**Background**

A furniture shop furnishes ranch houses in the Californian style of about 1930. Its customers want a matching armless ladderback chair for dining tables and writing desks. The chair will be lifted by its back, dragged across floors and now and then tipped onto its rear legs. A small joinery workshop with one upholsterer will make 300 a year, in batches of 25.

**Goals**

- Seat one adult at tables 720 to 760 mm high, with the top of the seat 250 to 360 mm below the table top.
- Support the back to at least 400 mm above the seat.
- Look worked by hand, with a painted frame and a slim padded seat. No more than 35 mm of seat should show above the frame.
- Let an owner take the seat off for re-covering with one ordinary hand tool, and refit it many times.

**Constraints**

- Footprint: no more than 480 mm wide and 480 mm deep, including the back.
- Mass: no more than 6.5 kg.
- Strength: the static loads used for household chairs, 1,300 N down on the seat and 450 N backward on the top of the back, with the chair held from tipping. Nothing may break or work loose.
- On a flat floor, no foot may stand more than 1 mm clear.
- Use: heated rooms, at 35 to 65 per cent relative humidity.
- No sharp points or edges where hands, legs or clothes reach.
- Works cost: no more than 180 euros a chair.
- Tooling: plain jigs only. There is no money for moulds, dies or bending forms.

The designer's answer:

**What the loads come to**

The seat load is simple: 1,300 N spread over four legs. The back load governs the frame. A push of 450 N at the upper edge of the top slat acts 894 mm above the floor, 519 mm above the middle of the side rails. That gives 450 x 0.519 = 234 N m, or 117 N m in each back post where the side rail meets it. Everything near that joint is sized first.

**Posts that lean without being bent**

Each back post runs in one piece from floor to tip, so no joint interrupts the lever. It is 32 x 40 mm and leans back 5 degrees above a knee at 450 mm. A lean of 10 degrees would bring the depth to about 477 mm, using up the allowance and hanging the tip some 70 mm behind the foot. At 5 degrees the depth is 434 mm and the overhang 28 mm, helped by a foot that kicks back 14 mm.

Steam-bent or laminated posts would follow the grain better, but both need forms. A 5 degree slope is gentle enough to cut from a straight plank about 85 mm wide.

The weakest post section is at the side rail's mortise, where a slot 10 mm wide and 31 mm deep comes out of the 32 x 40 and the rear rail's lower dowel hole crosses it. Its section modulus is about 5,400 mm³, so 117 N m gives 22 MPa. Cherry breaks in bending at roughly 85 MPa.

The frame is cherry throughout. It holds about 7.4 litres of wood, and oak would add nearly 1 kg and pass the mass limit. Pine is lighter but dents more easily and is softer under the tenons.

**The joint the back levers on**

Two dowels would be the quick joint here. Set 25 mm deep, they offer 2 x π x 10 x 25 = 1,570 mm² of glue and pull straight out if it fails. A tenon 9.8 mm thick, 55.8 mm high and 30 mm long has over 3,000 mm². The rear rail's lower dowel also passes through it, so it stays pinned without glue. If stops behind the rear feet take the whole push, the post below the rail adds 225 x 0.375 = 84 N m to the joint's 117. Taken alone, without help from the stretchers, the tenon then sees 201,000 / 4,550 = 44 MPa in bending, about half of what breaks cherry.

The other six seat-rail ends carry far less moment, so they have two bought 10 x 50 mm dowels each, which saves cutting six tenons. In the front legs the dowels from apron and side rail would collide. They are staggered by 17 mm, leaving 7 mm of wood between holes.

**A frame wider in front**

The chair is 432 mm wide over the front legs and 372 mm over the posts. A rectangular plan would avoid angled ends, but it lengthens every cross piece at the back by 60 mm and adds about 0.2 kg. The sides therefore splay by 5.4 degrees. Their tenons and dowels still point straight fore and aft, so each side closes in one movement.

A trapezium can fold at its corners. A 24 mm block, glued and screwed across each corner, turns it into a triangle and gives the seat screws somewhere to pull. Stretchers tie the legs lower down: two at the sides, 104 mm up, and one each at front and back, 238 mm up.

**A slim seat that comes off**

A drop-in seat needs rebates in all the rails. A webbed frame under the padding needs four more joints and webbing stretched by hand, which the cost aim speaks against. A padded board laid on top of the rails needs neither. It stops in front of the posts, so it has no notches.

The stack above the frame is 1.5 mm of cloth, 9 mm of plywood, 13 mm of compressed foam, 3 mm of wadding and 1.5 mm of cloth: 28 mm, with its top at 438 mm. A 25 mm pad would make it 38 mm and miss the limit. The foam is therefore only 15 mm before the cover pulls it down, and is a firm chip grade of 100 kg/m³.

The board bears on the apron, the side rails and a cleat on the rear rail. Wood screws into 9 mm plywood would strip after a few refits. Four M5 x 35 screws instead rise through the corner blocks into steel tee nuts, with 6.3 mm of thread engaged. They end inside the nuts. Their 7 mm holes let the seat be centred.

At each corner the cover folds into three layers, 4.5 mm in all. The board is relieved by 2 mm there, so the frame pinches the fold to 3.5 mm instead of holding the seat up.

**Two slats and a hewn surface**

Two arched slats, 64 mm tall and 16 mm thick, sit 156 mm apart, centre to centre. The upper one rises to 456 mm above the seat at its middle. A third would add wood and two more mortises without supporting the back any higher. At 450 N on a 308 mm span, a slat sees about 14 MPa, allowing for its tool marks.

The arch also lets the top slat twist its tenons. A push at its upper edge lands 67 mm above their middle and turns each with about 15 N m. In a tenon 9.8 mm thick, like those of the rails, and 49.8 mm high that would be 15,000 / (0.29 x 49.8 x 9.8²) = 11 MPa of shear, and cherry fails at about 12. The slats' tenons are therefore 13.8 mm thick, which brings it down to 15,000 / (0.275 x 49.8 x 13.8²), or about 6 MPa. That leaves a shoulder of 1.1 mm on each face of the slat, enough to cover the mortise, and takes a second mortise cutter, of 14 mm.

The apron's scalloped lower edge and the ogee on each post tip give the outline its character. Shallow drawknife marks, 0.8 mm deep in the faces, make it look worked by hand while costing little strength.

**Making 300 a year**

- Posts, slats and apron are routed from planed boards. Inside curves of 20 mm radius or more suit ordinary cutters, and mortises have round ends.
- Legs, rails, stretchers, cleat and blocks are sawn from straight stock, then bored or tenoned in jigs. Both slats are alike, and one side stretcher turned over serves the other side.
- The seat board is routed from plywood. The pad is a flat slab with four bevelled cuts. Wadding and cover are cut flat, and the cover is stretched by hand over the padded board.
- All frame pieces but the corner blocks are painted olive green, with their glue faces masked.
- Dowels, screws, washers, tee nuts and staples are bought.

Indoor humidity moves wood across the grain, so no joined rail is deeper than 80 mm.

**Order of assembly**

1. Glue each side: rail and stretcher into the post, then dowels and front leg.
2. Into the left side go the dowels, apron, rear rail, front and rear stretchers and slats. Dowels follow into the free ends of apron and rear rail. The right side closes the frame, which is clamped standing on a flat table.
3. Glue on the cleat and drive its three screws, then glue and screw in the blocks, which partly cover the outer cleat screws.
4. Press the tee nuts into the board, glue on the pad, lay the wadding and staple the cover.
5. Set the seat on the frame and drive four screws with washers from below.

**Check against the brief**

- Seat below table: met, 282 mm at a 720 mm table and 322 mm at 760 mm, within 250 to 360 mm.
- Back support: met, 456 mm above the seat at the middle of the top slat and 421 mm at its ends, where 400 mm is asked.
- Visible seat: met, 28 mm of the 35 mm allowed.
- Hand-worked look: met by the marks, scallop and paint.
- Seat removal: met, four screws of one kind into steel threads, turned with one cross-head screwdriver.
- Footprint: met, 432 x 434 mm in 480 x 480 mm.
- Mass: met by estimate, a little under 6 kg against 6.5 kg. The cherry is 7.4 litres x 0.6 = 4.4 kg, and the seat and fastenings add about 1.3 kg.
- Seat and back loads: to be tested, including repeated leaning, dragging and tipping onto the rear legs. The sums above leave margin in the posts and in the tenons of rails and slats.
- Rocking: to be tested on each chair, and the feet trimmed if one stands more than 1 mm clear.
- Humidity: to be tested. Joint depths are held to 80 mm.
- Sharp points: met, as screw points stay in the wood or nuts.
- Sharp edges: met, as they are eased. Fingers also reach the cleat and corner blocks under the seat, where square edges would miss the need. Their exposed edges are rounded to 3 mm too, and the rims of the blocks' screw pockets sanded, before they are glued in. This adds a little work to five pieces.
- Tooling: met, with jigs and standard cutters only.
- Cost: not costed. Straight stock, bought dowels, repeated pieces and the flat slip seat serve it, but materials and working time for a batch of 25 must be priced against 180 euros a chair before release.

The slim seat has its price. The padding is thin for long sitting, the cushion is only 346 mm front to back, and the 9 mm board should sag about 3 mm under full load, an estimate still to be tested. Comfort at a writing desk stays open until people have sat through a long trial. If it falls short, the pad can be up to 7 mm thicker within the visible limit, and the side rails, side stretchers and seat up to 45 mm longer within the footprint.

Please don't release the chair until the slat tenons have passed the back load.

design.py (build123d, millimetres) builds the pieces and their assembly, and ends with product, the parts list, where each made piece names the folder of its shop programs. Its other words: bodies: what moves as one, the first standing still; joins: how the copies of a body hold; order: each copy with the way it comes from, and how far; carries: the load of its use; yearly: how many are made in a year; spec: the ratings, loads, sizes and flows of such a product.

FILE: design.py
"""Ladderback side chair: a dowelled and tenoned hardwood frame, hewn and painted, with a screwed-on padded seat."""
import math
from functools import cache

from build123d import *


# Frame; the fronts of the legs lie at y = 0
WIDTH, BACK_WIDTH, HEIGHT = 432, 372, 940
FRAME_H = 410  # top of the legs, apron and side rails
LEG_W, LEG_D = 32, 34  # the posts are as wide as the legs
EDGE_R = 3  # eased edges

# Back posts
POST_Y, POST_D = 352, 40  # its front, and its depth
KNEE_Z, KNEE_R, LEAN = 450, 500, 5  # above the knee it leans back
FOOT_D, FOOT_H, FOOT_R, FOOT_KICK = 30, 72, 60, 14  # the foot kicks back
TIP_D, TIP_R = 22, 8
OGEE_DROP, OGEE_R = (50, 28), 20  # where the ogee starts and ends, below the tip

# Slats
SLAT_H, SLAT_RISE, SLAT_T = 64, 35, 16
SLAT_CROWN_R = (175, 210)  # lower and upper edge
SLAT_UP, SLAT_PITCH, SLAT_BACK = 224, 156, 18  # middle of the lower tenon, from the knee and from the post's front

# Seat rails
RAIL_T = 22
APRON_H = 80
APRON_EDGE = [(155, 0), (128, 13), (101, 14), (80, 38), (62, 38), (45, 34.5), (23, 39), (0, 34.5)]  # corners of the scallop: x, rise
APRON_R = [50, 50, 14, 20, 50, 50, 50, 50]  # and their radii
SIDE_RAIL_H = 70
REAR_RAIL_TOP, REAR_RAIL_BACK = 436, 3  # it stands behind the cushion
CLEAT_SCREW_PITCH = 125  # a cleat on the rear rail carries the seat's back edge

# Stretchers: height, and middle above the floor
STRETCHER_T = 18
FRONT_STRETCHER_H, FRONT_STRETCHER_Z = 55, 238
SIDE_STRETCHER_H, SIDE_STRETCHER_Z = 40, 104

# Joints
TENON_T, TENON_L, SHOULDER = 10, 20, 7
SLAT_TENON_T = 14  # thicker, as a push on the arched top slat twists its tenons
RAIL_TENON_L = 30  # side rail into back post, where a dowel of the rear rail pins it
GLUE_PLAY, GLUE_ROOM, LEAD_IN = 0.2, 1, 1  # taken off a tenon; left under a tenon or dowel; a tenon's chamfer
DOWEL_D, DOWEL_L, DOWEL_IN_LEG = 10, 50, 25  # stock fluted dowel, in 10 mm holes
DOWEL_FLUTES, DOWEL_FLUTE_R, DOWEL_CHAMFER = 20, 0.4, 1.5
DOWEL_PITCH = 34  # the apron's dowels lie half a pitch below the side rail's

# Corner blocks, measured from the corner where the rails' inner faces meet; they and the cleat are flush with the rails
BLOCK_GAP, BLOCK_W, BLOCK_T = 25, 45, 24
BLOCK_SCREW_AT, BLOCK_SCREW_L, BLOCK_GRIP = 60, 40, 22
SCREW_D, SCREW_HEAD, SCREW_POINT = 4, 8, 4.8  # countersunk wood screws
CLEAR_D, PILOT_D, POCKET_D, DRILL_POINT = 4.5, 2.8, 10, 118

# Seat fixing: pan head screws, up through wide holes in the blocks, into tee nuts under the pad
SEAT_SCREW_AT, SEAT_CLEAR_D = 42, 7
SEAT_SCREW_D, SEAT_SCREW_L, PAN_D, PAN_H, PAN_R = 5, 35, 9.5, 3.7, 2  # ISO 7045
WASHER_D, WASHER_HOLE, WASHER_T = 15, 5.3, 1  # ISO 7093
NUT_H, NUT_FLANGE, NUT_T, NUT_BARREL = 8, 17, 1.2, 6.5  # tee nut M5 x 8

# Seat
SEAT_FRONT_W, SEAT_REAR_W, SEAT_Y, SEAT_R = 420, 364, 7, 6  # the board
SEAT_GAP = 4  # between the cover and the posts: room for a pleat of three layers
BOARD_T = 9
RELIEF_W, RELIEF_H = 30, 2  # under each corner of the board: a pleat is stapled there, and the frame pinches its three layers
VENT_D, VENT_PITCH = 6, 120  # too small for a finger
PAD_T, PAD_BEVEL, PAD_SQUEEZE = 15, 25, 2  # chip foam of 100 kg/m3, firm enough for so thin a seat; the cover pulls it down
WADDING_T, DART_W = 3, 5  # it wraps the board's edge, and is snipped at the corners
CROWN_R = 40  # where the margin runs into the level top
PLEAT_R, PLEAT_L, PLEAT_RISE, PLEAT_IN = 5, 24, 14, 1.5  # the fold at each corner: its angle, and how far inside the board's top corner it starts
CLOTH_T, TURN_UNDER = 1.5, 20
STAPLE_CROWN, STAPLE_LEG, STAPLE_T, STAPLE_W = 12.8, 6, 0.65, 0.95  # type 80
STAPLE_INSET, STAPLE_SLANT, STAPLES_A_SIDE, STAPLE_START = 12, 30, 12, 50  # the rows start clear of the reliefs
PLEAT_STAPLE_LEG, PLEAT_STAPLES_IN = 8, (17, 23)  # two longer ones through each pleat, in from the board's corner

# Drawknife marks: a round stop that runs out in a long ramp. Each is (place along the piece, slant)
MARK_R, MARK_RAMP, MARK_RUN, MARK_REACH = 8, 1.2, 90, 60
MARK_DEPTH, NICK_DEPTH = 0.8, 2.6  # in a face; across a corner
SLAT_MARKS = [(-108, -3), (-42, -16), (20, -22), (88, 20)]  # alike on both slats
APRON_MARKS = [(-140, 2), (-80, 18), (-5, 18), (45, 14), (132, -10)]
STRETCHER_MARKS = [(-158, 25), (-108, 10), (-48, 30), (20, 12), (96, 5), (132, 5)]
POST_MARKS = {-1: [115, 185, 220, 275, 345], 1: [75, 130, 175, 235, 305, 340]}  # above the knee
LEG_MARKS = {-1: [(48, 0), (215, 8)], 1: [(140, -6), (335, 5)]}
LEG_NICKS = {-1: [30, 125, 300], 1: [65, 170, 255, 330]}  # on each front edge
STRETCHER_NICKS, STRETCHER_BACK_NICKS = [-110, -20, 45, 115], [-135, -60, 20, 130]
APRON_NICKS, REAR_RAIL_NICKS = [-115, -45, 65, 135], [-125, -50, 20, 85]  # on the top edge

LEG_X, POST_X = (WIDTH - LEG_W) / 2, (BACK_WIDTH - LEG_W) / 2
FRONT_L, REAR_L = WIDTH - 2 * LEG_W, BACK_WIDTH - 2 * LEG_W
SPLAY = math.degrees(math.atan2(LEG_X - POST_X, POST_Y - LEG_D))
SIDE_L = math.hypot(LEG_X - POST_X, POST_Y - LEG_D)
APRON_Y, REAR_RAIL_Y = EDGE_R + RAIL_T / 2, REAR_RAIL_BACK + RAIL_T / 2
SIDE_RAIL_Z, REAR_RAIL_Z = FRAME_H - SIDE_RAIL_H / 2, FRAME_H - BLOCK_T / 2
REAR_RAIL_H, APRON_DOWEL_DROP = 2 * (REAR_RAIL_TOP - REAR_RAIL_Z), (SIDE_RAIL_H + DOWEL_PITCH) / 2
CLEAT_T = BLOCK_GRIP
CLEAT_Y = POST_Y + REAR_RAIL_BACK - CLEAT_T  # its front
LEG_BORE, RAIL_BORE = DOWEL_IN_LEG + GLUE_ROOM, DOWEL_L - DOWEL_IN_LEG + GLUE_ROOM
RAIL_PILOT = BLOCK_SCREW_L - BLOCK_GRIP + 0.5
SEAT_D = POST_Y - SEAT_GAP - CLOTH_T - WADDING_T - SEAT_Y
PAD_TOP, PAD_SLOPE = BOARD_T + PAD_T - PAD_SQUEEZE, math.degrees(math.atan2(PAD_T, PAD_BEVEL))
POCKET_LIFT = (POCKET_D - SCREW_HEAD) / 2 / math.tan(math.radians(DRILL_POINT / 2))
FRONT, REAR = -1, 1
HANDS = LEFT, RIGHT = -1, 1

# Where the pieces stand in the chair
KNEE = Pos(0, 0, KNEE_Z) * Rot(-LEAN, 0, 0)  # on a post: its leaning part
SLATS = [KNEE * Pos(0, SLAT_BACK, SLAT_UP + k * SLAT_PITCH) for k in range(2)]
APRON_AT = Pos(0, APRON_Y, FRAME_H - APRON_DOWEL_DROP)
REAR_RAIL_AT = Pos(0, POST_Y + REAR_RAIL_Y, REAR_RAIL_Z)
CLEAT_AT = Pos(0, CLEAT_Y + CLEAT_T / 2, REAR_RAIL_Z)
BOARD_AT = Pos(0, SEAT_Y + SEAT_D / 2, FRAME_H + CLOTH_T)


def side_at(hand, z):
    return Pos(hand * (LEG_X + POST_X) / 2, (LEG_D + POST_Y) / 2, z) * Rot(0, 0, hand * SPLAY)


def block_at(end, hand):
    """The inner corner of two rails, level with their tops; y halves the angle."""
    y = APRON_Y + RAIL_T / 2 if end == FRONT else CLEAT_Y
    x = LEG_X - (y - LEG_D) * math.tan(math.radians(SPLAY)) - RAIL_T / 2 / math.cos(math.radians(SPLAY))
    return Pos(hand * x, y, FRAME_H) * Rot(0, 0, hand * (90 + end * 45 + SPLAY / 2))


def block_angle(end):
    """Half the angle between the two rails."""
    return 45 + end * SPLAY / 2


# Joints. Each place lies on a face, with z pointing out of the wood and x along the joint
def on_face(at, normal, along=(0, 0, 1)):
    return Plane(at, along, normal).location


def pair(place):
    return [place * Pos(k * DOWEL_PITCH / 2, 0) for k in (-1, 1)]


def cross_ends(length):
    return [on_face((hand * length / 2, 0, 0), (hand, 0, 0)) for hand in HANDS]


def side_ends(hand):
    return [Pos(0, end * SIDE_L / 2) * Rot(0, 0, -hand * SPLAY) * on_face((0, 0, 0), (0, end, 0)) for end in (FRONT, REAR)]


def dowel_holes(ends):
    return [hole for end in ends for hole in pair(end)]


def block_screws(end):
    """On a block: where the two screws enter the rails."""
    return [Rot(0, 0, -k * block_angle(end)) * on_face((0, BLOCK_SCREW_AT, -BLOCK_T / 2), (-k, 0, 0)) for k in (-1, 1)]


def block_screw(end, hand, side):
    """In the chair: the screw into the side rail, or else into the apron or cleat."""
    return block_at(end, hand) * block_screws(end)[(end * hand < 0) == side]


def cross_pilots(end, place):
    return [place.inverse() * block_screw(end, hand, False) for hand in HANDS]


def side_pilots(hand):
    return [side_at(hand, SIDE_RAIL_Z).inverse() * block_screw(end, hand, True) for end in (FRONT, REAR)]


def rail_pin(hand):
    """On a side rail: where the rear rail's lower dowel passes through its tenon."""
    hole = on_face((hand * (POST_X - TENON_T / 2), POST_Y + REAR_RAIL_Y, REAR_RAIL_Z - DOWEL_PITCH / 2), (-hand, 0, 0))
    return side_at(hand, SIDE_RAIL_Z).inverse() * hole


def cross_screws(thickness):
    """On the front of the cleat or the rear rail: the screws that join them."""
    return [on_face((k * CLEAT_SCREW_PITCH, -thickness / 2, 0), (0, -1, 0)) for k in (-1, 0, 1)]


SEAT_SCREW = Pos(0, SEAT_SCREW_AT, -BLOCK_T) * Rot(180, 0, 0)  # on a block
SEAT_SCREWS = [block_at(end, hand) * SEAT_SCREW for end in (FRONT, REAR) for hand in HANDS]
VENTS = [Pos(i * VENT_PITCH / 2, j * VENT_PITCH / 2) for i in (-1, 1) for j in (-1, 1)]
TEE_NUTS = [BOARD_AT.inverse() * screw * Rot(180, 0, 0) * Pos(0, 0, BLOCK_T + CLOTH_T + BOARD_T) for screw in SEAT_SCREWS]


def post_joints(hand):
    """Mortises as (place, height of the piece that they take, length of its tenon and, for a slat, its thickness), and dowel holes."""
    inner, front = on_face((-hand * LEG_W / 2, 0, 0), (-hand, 0, 0)), on_face((0, 0, 0), (0, -1, 0))
    mortises = [(slat * inner, SLAT_H, TENON_L, SLAT_TENON_T) for slat in SLATS]
    mortises += [(Pos(0, POST_D / 2, FRONT_STRETCHER_Z) * inner, FRONT_STRETCHER_H, TENON_L),
                 (Pos(0, 0, SIDE_STRETCHER_Z) * front, SIDE_STRETCHER_H, TENON_L), (Pos(0, 0, SIDE_RAIL_Z) * front, SIDE_RAIL_H, RAIL_TENON_L)]
    return mortises, pair(Pos(0, REAR_RAIL_Y, REAR_RAIL_Z) * inner)


def leg_joints(hand):
    inner, back = on_face((-hand * LEG_W / 2, 0, 0), (-hand, 0, 0)), on_face((0, LEG_D, 0), (0, 1, 0))
    mortises = [(Pos(0, LEG_D / 2, FRONT_STRETCHER_Z) * inner, FRONT_STRETCHER_H, TENON_L), (Pos(0, 0, SIDE_STRETCHER_Z) * back, SIDE_STRETCHER_H, TENON_L)]
    return mortises, dowel_holes([APRON_AT * inner, Pos(0, 0, SIDE_RAIL_Z) * back])


def tenon(height, length=TENON_L, thickness=TENON_T):
    with BuildPart() as part:
        with BuildSketch():
            SlotOverall(height - 2 * SHOULDER - GLUE_PLAY, thickness - GLUE_PLAY)
        extrude(amount=length)
        chamfer(part.edges().group_by(Axis.Z)[-1], LEAD_IN)
    return part.part


def mortise(height, length, thickness=TENON_T):
    with BuildPart() as cut:
        with BuildSketch():
            SlotOverall(height - 2 * SHOULDER, thickness)
        extrude(amount=-length - GLUE_ROOM)
    return cut.part


# Drawknife marks. Each place is the centre of the round stop; the ramp runs out along x
def marks(face, rows, depth=MARK_DEPTH):
    return [face * Pos(along, 0, MARK_R - depth) * Rot(0, 0, slant) * Rot(0, -MARK_RAMP, 0) for along, slant in rows]


def board_marks(rows, thickness, middle=0):
    return marks(on_face((0, -thickness / 2, middle), (0, -1, 0), (1, 0, 0)), rows)


def post_marks(hand):
    return marks(KNEE * on_face((0, 0, 0), (0, -1, 0)), [(up, 0) for up in POST_MARKS[hand]])


def leg_marks(hand):
    return marks(on_face((0, 0, 0), (0, -1, 0)), LEG_MARKS[hand])


def leg_nicks(hand):
    return [nick for k in HANDS for nick in marks(on_face((k * LEG_W / 2, 0, 0), (k, -1, 0)), [(z, 0) for z in LEG_NICKS[k * hand]], NICK_DEPTH)]


def edge_nicks(y, z, places):
    """Along one edge of a board that lies across the chair."""
    up = math.copysign(1, z)
    return marks(on_face((0, y, z), (0, math.copysign(1, y), up), (up, 0, 0)), [(x, 0) for x in places], NICK_DEPTH)


def stretcher_nicks(end):
    if end == REAR:
        return edge_nicks(STRETCHER_T / 2, FRONT_STRETCHER_H / 2, STRETCHER_BACK_NICKS)
    return [nick for k in (-1, 1) for nick in edge_nicks(-STRETCHER_T / 2, k * FRONT_STRETCHER_H / 2, STRETCHER_NICKS)]


def apron_nicks():
    return edge_nicks(-RAIL_T / 2, APRON_DOWEL_DROP, APRON_NICKS)


def rear_rail_nicks():
    return edge_nicks(-RAIL_T / 2, REAR_RAIL_H / 2, REAR_RAIL_NICKS)


@cache
def drawknife():
    with BuildPart() as cut:
        with BuildSketch(Plane.XZ):
            SlotCenterPoint((MARK_RUN / 2, 0), (0, 0), 2 * MARK_R)
        extrude(amount=MARK_REACH, both=True)
    return cut.part


# Outlines
def rounded(corners, radii):
    """A polygon with its own radius at each corner."""
    with BuildSketch() as sketch:
        with BuildLine():
            Polyline(*corners, close=True)
        make_face()
        for corner, radius in zip(corners, radii):
            if radius:
                fillet(sketch.vertices().sort_by_distance((*corner, 0))[0], radius)
    return sketch.face()


def post_outline():
    sin, cos = math.sin(math.radians(LEAN)), math.cos(math.radians(LEAN))
    top = (HEIGHT - KNEE_Z + (POST_D - TIP_D + TIP_R) * sin) / cos
    tip = [(POST_D, top), (POST_D - TIP_D, top), (POST_D - TIP_D, top - OGEE_DROP[1]), (0, top - OGEE_DROP[0])]
    corners = [(0, FOOT_H), (POST_D + FOOT_KICK - FOOT_D, 0), (POST_D + FOOT_KICK, 0), (POST_D, FOOT_H), (POST_D, KNEE_Z - POST_D * math.tan(math.radians(LEAN / 2)))]
    corners += [(u * cos + v * sin, KNEE_Z + v * cos - u * sin) for u, v in tip] + [(0, KNEE_Z)]
    return Plane.YZ * rounded(corners, [FOOT_R, EDGE_R + 1, EDGE_R + 1, FOOT_R, KNEE_R, TIP_R, TIP_R, OGEE_R, OGEE_R, KNEE_R + POST_D])


def leg_outline():
    return Plane.XZ * Pos(0, FRAME_H / 2) * rounded([(x * LEG_W / 2, z * FRAME_H / 2) for x, z in ((-1, -1), (1, -1), (1, 1), (-1, 1))], [EDGE_R] * 4)


def slat_outline(extra=0):
    """Each edge is a crown between two hollows, level at the shoulders; extra adds wood for the tenons."""
    half = REAR_L / 2
    both_radii = (half**2 + SLAT_RISE**2) / (2 * SLAT_RISE)
    with BuildSketch(Plane.XZ) as sketch:
        with BuildLine():
            for z, radius in zip((-SLAT_H / 2, SLAT_H / 2), SLAT_CROWN_R):
                x, turn = half * radius / both_radii, z + SLAT_RISE * (1 - radius / both_radii)
                ThreePointArc((-x, turn), (0, z + SLAT_RISE), (x, turn))
                for k in HANDS:
                    TangentArc((k * half, z), (k * x, turn), tangent=(-k, 0))
                    if extra:
                        Line((k * half, z), (k * (half + extra), z))
            for k in HANDS:
                Line((k * (half + extra), -SLAT_H / 2), (k * (half + extra), SLAT_H / 2))
        make_face()
    return sketch.sketch.face()


def apron_outline(extra=0):
    half, top = FRONT_L / 2 + extra, APRON_DOWEL_DROP
    right = [(half, top), (half, top - APRON_H)] + [(x, top - APRON_H + rise) for x, rise in APRON_EDGE]
    radii = [0, 0] + APRON_R
    return Plane.XZ * rounded(right + [(-x, z) for x, z in right[-2::-1]], radii + radii[-2::-1])


def seat_corners(grow=0):
    """The seat board's corners, with its edges moved out by the same amount all round."""
    slope = (SEAT_FRONT_W - SEAT_REAR_W) / 2 / SEAT_D
    return [(hand * ((SEAT_FRONT_W + SEAT_REAR_W) / 4 + grow * math.hypot(1, slope) - end * (SEAT_D / 2 + grow) * slope), end * (SEAT_D / 2 + grow))
            for end, hand in ((FRONT, LEFT), (FRONT, RIGHT), (REAR, RIGHT), (REAR, LEFT))]


def seat_outline(grow=0, radius=SEAT_R):
    return rounded(seat_corners(grow), [radius] * 4)


def seat_sides():
    """Each edge of the board, between its two corners, as planes whose x points outward."""
    corners = [Vector(corner) for corner in seat_corners()]
    edges = [Plane((a + b) / 2, (b - a).cross(Vector(0, 0, 1))) for a, b in zip(corners, corners[1:] + corners[:1])]
    mitres = [Plane(corner, edges[k - 1].x_dir + edges[k].x_dir) for k, corner in enumerate(corners)]
    return list(zip(mitres, edges, mitres[1:] + mitres[:1]))


def margin(grow=0, steps=2):
    """The padding's two bends, round the board's edge and into the top, as points (outward, up); grow is 0 under the wadding."""
    slope = math.radians(PAD_SLOPE)
    nose = Vector(-EDGE_R, BOARD_T - EDGE_R * math.tan(math.pi / 4 - slope / 2))
    crown = Vector((BOARD_T - PAD_TOP) / math.tan(slope) - CROWN_R * math.tan(slope / 2), PAD_TOP - CROWN_R)
    return [[centre + Vector(0, radius + grow).rotate(Axis.Z, -start - (end - start) * k / steps) for k in range(steps + 1)]
            for centre, radius, start, end in ((nose, EDGE_R, 90, PAD_SLOPE), (crown, CROWN_R, PAD_SLOPE, 0))]


# Frame
def make_post(hand):
    mortises, dowels = post_joints(hand)
    with BuildPart() as post:
        extrude(post_outline(), amount=LEG_W / 2, both=True)
        fillet(post.faces().filter_by(Axis.X).edges(), EDGE_R)
        with Locations(post_marks(hand)):
            add(drawknife(), mode=Mode.SUBTRACT)
        for place, *size in mortises:
            add(place * mortise(*size), mode=Mode.SUBTRACT)
        with Locations(dowels):
            Hole(DOWEL_D / 2, LEG_BORE)
    return post.part


def make_leg(hand):
    mortises, dowels = leg_joints(hand)
    with BuildPart() as leg:
        Box(LEG_W, LEG_D, FRAME_H, align=(Align.CENTER, Align.MIN, Align.MIN))
        fillet(leg.edges(), EDGE_R)
        with Locations(leg_marks(hand) + leg_nicks(hand)):
            add(drawknife(), mode=Mode.SUBTRACT)
        for place, height, length in mortises:
            add(place * mortise(height, length), mode=Mode.SUBTRACT)
        with Locations(dowels):
            Hole(DOWEL_D / 2, LEG_BORE)
    return leg.part


def make_slat():
    with BuildPart() as slat:
        extrude(slat_outline(), amount=SLAT_T / 2, both=True)
        fillet(slat.edges().filter_by(GeomType.CIRCLE), EDGE_R)
        with Locations(board_marks(SLAT_MARKS, SLAT_T, SLAT_RISE / 2)):
            add(drawknife(), mode=Mode.SUBTRACT)
        with Locations(cross_ends(REAR_L)):
            add(tenon(SLAT_H, thickness=SLAT_TENON_T))
    return slat.part


def make_apron():
    with BuildPart() as apron:
        extrude(apron_outline(), amount=RAIL_T / 2, both=True)
        fillet(apron.faces().filter_by(Axis.Y).edges().filter_by(Axis.Z, reverse=True), EDGE_R)
        with Locations(board_marks(APRON_MARKS, RAIL_T) + apron_nicks()):
            add(drawknife(), mode=Mode.SUBTRACT)
        with Locations(dowel_holes(cross_ends(FRONT_L))):
            Hole(DOWEL_D / 2, RAIL_BORE)
        with Locations(cross_pilots(FRONT, APRON_AT)):
            Hole(PILOT_D / 2, RAIL_PILOT)
    return apron.part


def cross_bar(length, thickness, height):
    with BuildPart() as bar:
        with BuildSketch(Plane.YZ):
            RectangleRounded(thickness, height, EDGE_R)
        extrude(amount=length / 2, both=True)
    return bar.part


def side_bar(hand, thickness, height):
    """Its ends are mitred to lie flat on leg and post."""
    with BuildPart() as bar:
        with BuildSketch(Plane.XZ):
            RectangleRounded(thickness, height, EDGE_R)
        extrude(amount=SIDE_L, both=True)
        for end in side_ends(hand):
            split(bisect_by=Plane(end), keep=Keep.BOTTOM)
    return bar.part


def make_rear_rail():
    with BuildPart() as rail:
        add(cross_bar(REAR_L, RAIL_T, REAR_RAIL_H))
        with Locations(rear_rail_nicks()):
            add(drawknife(), mode=Mode.SUBTRACT)
        with Locations(dowel_holes(cross_ends(REAR_L))):
            Hole(DOWEL_D / 2, RAIL_BORE)
        with Locations(cross_screws(RAIL_T)):
            Hole(PILOT_D / 2, RAIL_PILOT)
    return rail.part


def make_cleat():
    with BuildPart() as cleat:
        Box(REAR_L, CLEAT_T, BLOCK_T)
        fillet(cleat.edges().sort_by(Axis.Y)[:-4], EDGE_R)  # all but the back ones, which lie on the rear rail
        with Locations(cross_screws(CLEAT_T)):
            CounterSinkHole(CLEAR_D / 2, SCREW_HEAD / 2, counter_sink_angle=90)
        with Locations(cross_pilots(REAR, CLEAT_AT)):
            Hole(PILOT_D / 2)
    return cleat.part

def make_side_rail(hand):
    front, rear = side_ends(hand)
    with BuildPart() as rail:
        add(side_bar(hand, RAIL_T, SIDE_RAIL_H))
        with Locations(pair(front)):
            Hole(DOWEL_D / 2, RAIL_BORE)
        add(rear * tenon(SIDE_RAIL_H, RAIL_TENON_L))
        with Locations(rail_pin(hand)):
            Hole((DOWEL_D + GLUE_PLAY) / 2)
        with Locations(side_pilots(hand)):
            Hole(PILOT_D / 2, RAIL_PILOT)
    return rail.part

def make_front_stretcher():
    with BuildPart() as stretcher:
        add(cross_bar(FRONT_L, STRETCHER_T, FRONT_STRETCHER_H))
        with Locations(board_marks(STRETCHER_MARKS, STRETCHER_T) + stretcher_nicks(FRONT) + stretcher_nicks(REAR)):
            add(drawknife(), mode=Mode.SUBTRACT)
        with Locations(cross_ends(FRONT_L)):
            add(tenon(FRONT_STRETCHER_H))
    return stretcher.part


def make_rear_stretcher():  # level with the front one
    with BuildPart() as stretcher:
        add(cross_bar(REAR_L, STRETCHER_T, FRONT_STRETCHER_H))
        with Locations(cross_ends(REAR_L)):
            add(tenon(FRONT_STRETCHER_H))
    return stretcher.part


def make_side_stretcher():
    """The right one; turned over, it is the left one."""
    with BuildPart() as stretcher:
        add(side_bar(RIGHT, STRETCHER_T, SIDE_STRETCHER_H))
        with Locations(side_ends(RIGHT)):
            add(tenon(SIDE_STRETCHER_H))
    return stretcher.part


def make_block(end):
    spread = math.tan(math.radians(block_angle(end)))
    near, far = BLOCK_GAP, BLOCK_GAP + BLOCK_W
    with BuildPart() as block:
        with BuildSketch():
            Polygon((near * spread, near), (far * spread, far), (-far * spread, far), (-near * spread, near), align=None)
        extrude(amount=-BLOCK_T)
        fillet(block.edges().filter_by(Axis.Z, reverse=True), EDGE_R)
        with Locations(SEAT_SCREW):
            Hole(SEAT_CLEAR_D / 2)
        with Locations([screw * Pos(0, 0, BLOCK_GRIP) for screw in block_screws(end)]):
            CounterSinkHole(CLEAR_D / 2, SCREW_HEAD / 2, counter_sink_angle=90)
        with Locations([screw * Pos(0, 0, BLOCK_GRIP + POCKET_LIFT) for screw in block_screws(end)]):
            CounterSinkHole(CLEAR_D / 2, POCKET_D / 2, counter_sink_angle=DRILL_POINT)  # pockets for the heads and the driver
    return block.part


# Seat; its pieces share the board's origin, in the middle of its underside
def make_seat_board():
    with BuildPart() as board:
        extrude(seat_outline(), amount=BOARD_T, dir=(0, 0, 1))
        fillet(board.edges().group_by(Axis.Z)[-1], EDGE_R)
        with Locations([corner for corner, _, _ in seat_sides()]):
            Box(2 * RELIEF_W, 3 * RELIEF_W, 2 * RELIEF_H, mode=Mode.SUBTRACT)
        with Locations(VENTS):
            Hole(VENT_D / 2)
        with Locations(TEE_NUTS):
            Hole(NUT_BARREL / 2)
    return board.part


def make_pad():  # a flat slab with bevelled edges, drawn unsqueezed
    with BuildPart() as pad:
        loft([Pos(0, 0, BOARD_T) * seat_outline(0, 0), Pos(0, 0, BOARD_T + PAD_T) * seat_outline(-PAD_BEVEL, 0)], ruled=True)
    return pad.part


def flap_section():
    """The underside of a flap of wadding, from the level top to its end low on the board's edge."""
    crown = margin()[1][::-1]
    return FilletPolyline(crown[0] - (WADDING_T, 0), *crown, (0, BOARD_T), (0, WADDING_T), radius=EDGE_R, mode=Mode.PRIVATE).wire()


def make_wadding():  # a flat sheet with four flaps
    section = flap_section()
    with BuildPart() as wadding:
        extrude(Pos(0, 0, PAD_TOP) * seat_outline((section @ 0).X, 0), amount=WADDING_T, dir=(0, 0, 1))
        for start, edge, end in seat_sides():
            flap = Shell.extrude(edge * Pos(0, WIDTH) * Rot(90, 0, 0) * section, -2 * WIDTH * edge.y_dir).faces()
            for corner, way in ((start, 1), (end, -1)):
                dart = Plane(corner.origin, z_dir=way * corner.y_dir).offset(DART_W / 2)
                flap = [face.split(dart) for face in flap]
            thicken(flap, WADDING_T)
    return wadding.part


def cushion(grow):
    """Board, padding and pleats as one body; grow is 0 under the cloth."""
    out = WADDING_T + grow
    nose, crown = [[Pos(0, 0, p.Y) * seat_outline(p.X, SEAT_R + out) for p in bend] for bend in margin(out, 3)]
    with BuildPart() as pleat:
        with BuildSketch():
            SlotCenterPoint((-PLEAT_L / 2, 0), (0, 0), 2 * (PLEAT_R + grow))
            split(bisect_by=Plane.XZ)
        revolve(axis=Axis.X)
    with BuildPart() as body:
        extrude(nose[0], amount=nose[0].center().Z + grow, dir=(0, 0, -1))
        fillet(body.edges().group_by(Axis.Z)[0], out)
        for sections in (nose, [nose[-1], crown[0]], crown):
            loft(sections)
        with Locations([corner * Pos(-PLEAT_IN, 0, BOARD_T - PLEAT_IN) * Rot(0, PLEAT_RISE, 0) for corner, _, _ in seat_sides()]):
            add(pleat.part)
    return body.part


def make_cover():  # as trimmed after stapling; of each pleat only the outer layer is drawn, not the doubled tongue that fills the relief
    inside, outside = cushion(0), cushion(CLOTH_T)
    with BuildPart() as cover:
        add(outside)
        add(inside, mode=Mode.SUBTRACT)
        extrude(seat_outline(-TURN_UNDER), amount=CLOTH_T, dir=(0, 0, -1), mode=Mode.SUBTRACT)
    return cover.part


def staple_at(side, inset, along=0):
    return side.location * on_face((-inset, along, STAPLE_T - CLOTH_T), (0, 0, -1), (0, 1, 0))


def staple_places():
    """A row along each edge, with the crowns aslant to the weave and sunk flush in the cloth."""
    rows = [(edge, (end.origin - start.origin).length - 2 * STAPLE_START) for start, edge, end in seat_sides()]
    spots = [(edge, length * (k / (STAPLES_A_SIDE - 1) - 0.5)) for edge, length in rows for k in range(STAPLES_A_SIDE)]
    return [staple_at(edge, STAPLE_INSET, along) * Rot(0, 0, STAPLE_SLANT) for edge, along in spots]


def pleat_staple_places():
    """Across each mitre, through both flaps and the folded tongue."""
    return [staple_at(corner, inset) for corner, _, _ in seat_sides() for inset in PLEAT_STAPLES_IN]


# Bought
def make_dowel():
    with BuildPart() as dowel:
        Cylinder(DOWEL_D / 2, DOWEL_L)
        chamfer(dowel.edges().filter_by(GeomType.CIRCLE), DOWEL_CHAMFER)
        with PolarLocations(DOWEL_D / 2, DOWEL_FLUTES, 180 / DOWEL_FLUTES):
            Cylinder(DOWEL_FLUTE_R, DOWEL_L, mode=Mode.SUBTRACT)
    return dowel.part


def make_screw():
    r, head = SCREW_D / 2, SCREW_HEAD / 2
    with BuildPart() as screw:
        with BuildSketch(Plane.XZ):
            Polygon((0, 0), (0, -BLOCK_SCREW_L), (0.15, -BLOCK_SCREW_L), (r, SCREW_POINT - BLOCK_SCREW_L), (r, r - head), (head, 0), align=None)
        revolve(axis=Axis.Z)
    return screw.part


def make_seat_screw():
    with BuildPart() as screw:
        Cylinder(PAN_D / 2, PAN_H, align=(Align.CENTER, Align.CENTER, Align.MIN))
        fillet(screw.edges().sort_by(Axis.Z)[-1], PAN_R)
        Cylinder(SEAT_SCREW_D / 2, SEAT_SCREW_L, align=(Align.CENTER, Align.CENTER, Align.MAX))
    return screw.part


def make_washer():
    with BuildPart() as washer:
        Cylinder(WASHER_D / 2, WASHER_T, align=(Align.CENTER, Align.CENTER, Align.MIN))
        Hole(WASHER_HOLE / 2)
    return washer.part


def make_tee_nut():  # without its four prongs, which cut their own way into the plywood
    with BuildPart() as nut:
        Cylinder(NUT_FLANGE / 2, NUT_T, align=(Align.CENTER, Align.CENTER, Align.MIN))
        Cylinder(NUT_BARREL / 2, NUT_H - NUT_T, align=(Align.CENTER, Align.CENTER, Align.MAX))
        Hole(SEAT_SCREW_D / 2)
    return nut.part


def make_staple(leg=STAPLE_LEG):  # square at its bends and points
    top = (Align.CENTER, Align.MAX)
    with BuildPart() as staple:
        with BuildSketch(Plane.XZ):
            with Locations((0, STAPLE_T)):
                Rectangle(STAPLE_CROWN, leg, align=top)
            Rectangle(STAPLE_CROWN - 2 * STAPLE_T, leg, align=top, mode=Mode.SUBTRACT)
        extrude(amount=STAPLE_W / 2, both=True)
    return staple.part


RAIL_ENDS = [*(APRON_AT * end for end in cross_ends(FRONT_L)), *(REAR_RAIL_AT * end for end in cross_ends(REAR_L)),
             *(side_at(hand, SIDE_RAIL_Z) * side_ends(hand)[0] for hand in HANDS)]
BLOCK_SCREWS = [block_at(end, hand) * screw * Pos(0, 0, BLOCK_GRIP) for end in (FRONT, REAR) for hand in HANDS for screw in block_screws(end)]

if __name__ == "__main__":
    slat, side_stretcher, front_block, rear_block = make_slat(), make_side_stretcher(), make_block(FRONT), make_block(REAR)
    dowel, screw, seat_screw, washer, tee_nut, staple = make_dowel(), make_screw(), make_seat_screw(), make_washer(), make_tee_nut(), make_staple()
    pleat_staple = make_staple(PLEAT_STAPLE_LEG)
    assembly = Compound(children=[
        Pos(-POST_X, POST_Y) * make_post(LEFT),  # Left post-1
        Pos(POST_X, POST_Y) * make_post(RIGHT),  # Right post-1
        Pos(-LEG_X, 0) * make_leg(LEFT),  # Left leg-1
        Pos(LEG_X, 0) * make_leg(RIGHT),  # Right leg-1
        *[Pos(0, POST_Y) * place * slat for place in SLATS],  # Slat
        APRON_AT * make_apron(),  # Apron-1
        REAR_RAIL_AT * make_rear_rail(),  # Rear rail-1
        CLEAT_AT * make_cleat(),  # Cleat-1
        side_at(LEFT, SIDE_RAIL_Z) * make_side_rail(LEFT),  # Left rail-1
        side_at(RIGHT, SIDE_RAIL_Z) * make_side_rail(RIGHT),  # Right rail-1
        Pos(0, LEG_D / 2, FRONT_STRETCHER_Z) * make_front_stretcher(),  # Front stretcher-1
        Pos(0, POST_Y + POST_D / 2, FRONT_STRETCHER_Z) * make_rear_stretcher(),  # Rear stretcher-1
        side_at(LEFT, SIDE_STRETCHER_Z) * Rot(0, 180, 0) * side_stretcher,  # Side stretcher-1
        side_at(RIGHT, SIDE_STRETCHER_Z) * side_stretcher,  # Side stretcher-2
        *[block_at(FRONT, hand) * front_block for hand in HANDS],  # Front block
        *[block_at(REAR, hand) * rear_block for hand in HANDS],  # Rear block
        BOARD_AT * make_seat_board(),  # Seat board-1
        BOARD_AT * make_pad(),  # Pad-1
        BOARD_AT * make_wadding(),  # Wadding-1
        BOARD_AT * make_cover(),  # Cover-1
        *[hole * Pos(0, 0, DOWEL_IN_LEG - DOWEL_L / 2) * dowel for hole in dowel_holes(RAIL_ENDS)],  # Dowel
        *[place * screw for place in BLOCK_SCREWS],  # Block screw
        *[CLEAT_AT * place * screw for place in cross_screws(CLEAT_T)],  # Cleat screw
        *[place * Pos(0, 0, WASHER_T) * seat_screw for place in SEAT_SCREWS],  # Seat screw
        *[place * washer for place in SEAT_SCREWS],  # Washer
        *[BOARD_AT * place * tee_nut for place in TEE_NUTS],  # Tee nut
        *[BOARD_AT * place * staple for place in staple_places()],  # Staple
        *[BOARD_AT * place * pleat_staple for place in pleat_staple_places()],  # Pleat staple
    ])

WOOD = "cherry"
GREEN = "#66662e paint"
PAINTED = ["Left post", "Right post", "Left leg", "Right leg", "Slat", "Apron", "Rear rail", "Cleat", "Left rail", "Right rail", "Front stretcher", "Rear stretcher", "Side stretcher"]
DOWELLED = [("Apron-1", "Left leg-1"), ("Apron-1", "Right leg-1"), ("Rear rail-1", "Left post-1"), ("Rear rail-1", "Right post-1"),
            ("Left rail-1", "Left leg-1"), ("Right rail-1", "Right leg-1")]
TENONED = {"Slat-1": ("Left post-1", "Right post-1"), "Slat-2": ("Left post-1", "Right post-1"), "Rear stretcher-1": ("Left post-1", "Right post-1"),
           "Front stretcher-1": ("Left leg-1", "Right leg-1"), "Side stretcher-1": ("Left leg-1", "Left post-1"), "Side stretcher-2": ("Right leg-1", "Right post-1"),
           "Left rail-1": ("Left post-1",), "Right rail-1": ("Right post-1",)}
BRACED = {"Front block-1": ("Apron-1", "Left rail-1"), "Front block-2": ("Apron-1", "Right rail-1"),
          "Rear block-1": ("Cleat-1", "Left rail-1"), "Rear block-2": ("Cleat-1", "Right rail-1")}


def dowels(*joints):
    return [f"Dowel-{2 * joint + k}" for joint in joints for k in (1, 2)]


def put(names, way, travel=40):
    return {"put": names, "from": list(way), "travel": travel}


def side_frame(side, stretcher, joint):
    forward = (0, -1, 0)
    return [{"put": [f"{side} post-1"]}, put([f"{side} rail-1", stretcher], forward), put(dowels(joint), forward), put([f"{side} leg-1"], forward)]


def copies(piece, count):
    return [f"{piece}-{k + 1}" for k in range(count)]


product = {
    "name": "Ladderback side chair",
    "yearly": 300,
    "pieces": {
        **{name: {"folder": name.lower().replace(" ", "_"), "material": WOOD, "finish": GREEN} for name in PAINTED},
        "Front block": {"folder": "front_block", "material": WOOD, "finish": WOOD},
        "Rear block": {"folder": "rear_block", "material": WOOD, "finish": WOOD},
        "Seat board": {"folder": "seat_board", "material": "plywood", "finish": "plywood"},
        "Pad": {"folder": "pad", "material": "foam", "finish": "cream foam"},
        "Wadding": {"folder": "wadding", "material": "felt", "finish": "white felt"},  # cotton wadding
        "Cover": {"folder": "cover", "material": "fabric", "finish": "#fcd29c fabric"},
        "Dowel": {"bought": "wood dowel 10 x 50, beech, fluted", "material": "beech", "finish": "beech", "grams": 2.61},
        "Block screw": {"bought": f"WOOD {SCREW_D}x{BLOCK_SCREW_L}"},
        "Cleat screw": {"bought": f"WOOD {SCREW_D}x{BLOCK_SCREW_L}"},
        "Seat screw": {"bought": f"ISO7045 M{SEAT_SCREW_D}x{SEAT_SCREW_L}"},
        "Washer": {"bought": "large or penny washer ISO7093 M5, 15 x 1, zinc steel", "material": "mild steel", "finish": "zinc steel", "grams": 1.21},
        "Tee nut": {"bought": "tee nut M5 x 8, four prongs, steel", "material": "mild steel", "finish": "zinc steel", "grams": 2.7,
                    "threads": [{"male": False, "d": SEAT_SCREW_D, "pitch": 0.8, "from": [0, 0, NUT_T - NUT_H], "to": [0, 0, NUT_T]}]},
        "Staple": {"bought": "staple 80/6, crown 12.8 x leg 6, upholstery", "material": "zinc steel", "finish": "zinc steel", "grams": 0.111},
        "Pleat staple": {"bought": "staple 80/8, crown 12.8 x leg 8, upholstery", "material": "zinc steel", "finish": "zinc steel", "grams": 0.13},
    },
    "bodies": {"chair": []},
    "joins": [
        *[[dowel, piece, "glue"] for joint, both in enumerate(DOWELLED) for dowel in dowels(joint) for piece in both],
        *[[*both, "glue"] for both in DOWELLED],
        *[[piece, other, "glue"] for piece, others in (TENONED | BRACED).items() for other in others],
        ["Dowel-5", "Left rail-1", "glue"], ["Dowel-7", "Right rail-1", "glue"],  # they pin the tenons
        ["Cleat-1", "Rear rail-1", "glue"], ["Pad-1", "Seat board-1", "glue"],
        *[[nut, "Seat board-1", "press"] for nut in copies("Tee nut", len(TEE_NUTS))],
    ],
    "order": [
        {"group": "left side", "steps": side_frame("Left", "Side stretcher-1", 4)},
        {"group": "right side", "steps": side_frame("Right", "Side stretcher-2", 5)},
        {"group": "seat", "steps": [
            {"put": ["Seat board-1"]}, put(copies("Tee nut", len(TEE_NUTS)), (0, 0, 1)), put(["Pad-1"], (0, 0, 1)), put(["Wadding-1"], (0, 0, 1)),
            put(["Cover-1"], (0, 0, 1), 60),  # it is laid on flat, drawn tight and only then turned under the board
            put(copies("Staple", 4 * STAPLES_A_SIDE), (0, 0, -1)), put(copies("Pleat staple", 4 * len(PLEAT_STAPLES_IN)), (0, 0, -1))]},
        {"put": ["@left side"]},
        put(dowels(0, 2), (1, 0, 0)),
        put(["Apron-1", "Front stretcher-1", "Rear rail-1", "Rear stretcher-1", "Slat-1", "Slat-2"], (1, 0, 0)),
        put(dowels(1, 3), (1, 0, 0)),
        put(["@right side"], (1, 0, 0), 60),
        put(["Cleat-1"], (0, -1, 0)),
        put(copies("Cleat screw", 3), (0, -1, 0), 60),
        put(list(BRACED), (0, 0, 1)),
        *[put([f"Block screw-{k + 1}"], Plane(place).z_dir, 60) for k, place in enumerate(BLOCK_SCREWS)],
        put(["@seat"], (0, 0, 1), 600),
        put(copies("Washer", len(SEAT_SCREWS)), (0, 0, -1)),
        put(copies("Seat screw", len(SEAT_SCREWS)), (0, 0, -1), 60),
    ],
    "carries": [{"on": ["Cover-1"], "newtons": 1300}],
    "spec": {"size": [WIDTH, 432, HEIGHT], "grams": 5000,
             "loads": [{"on": "Slat-2", "newtons": 450, "way": [0, 1, 0]}]},
}
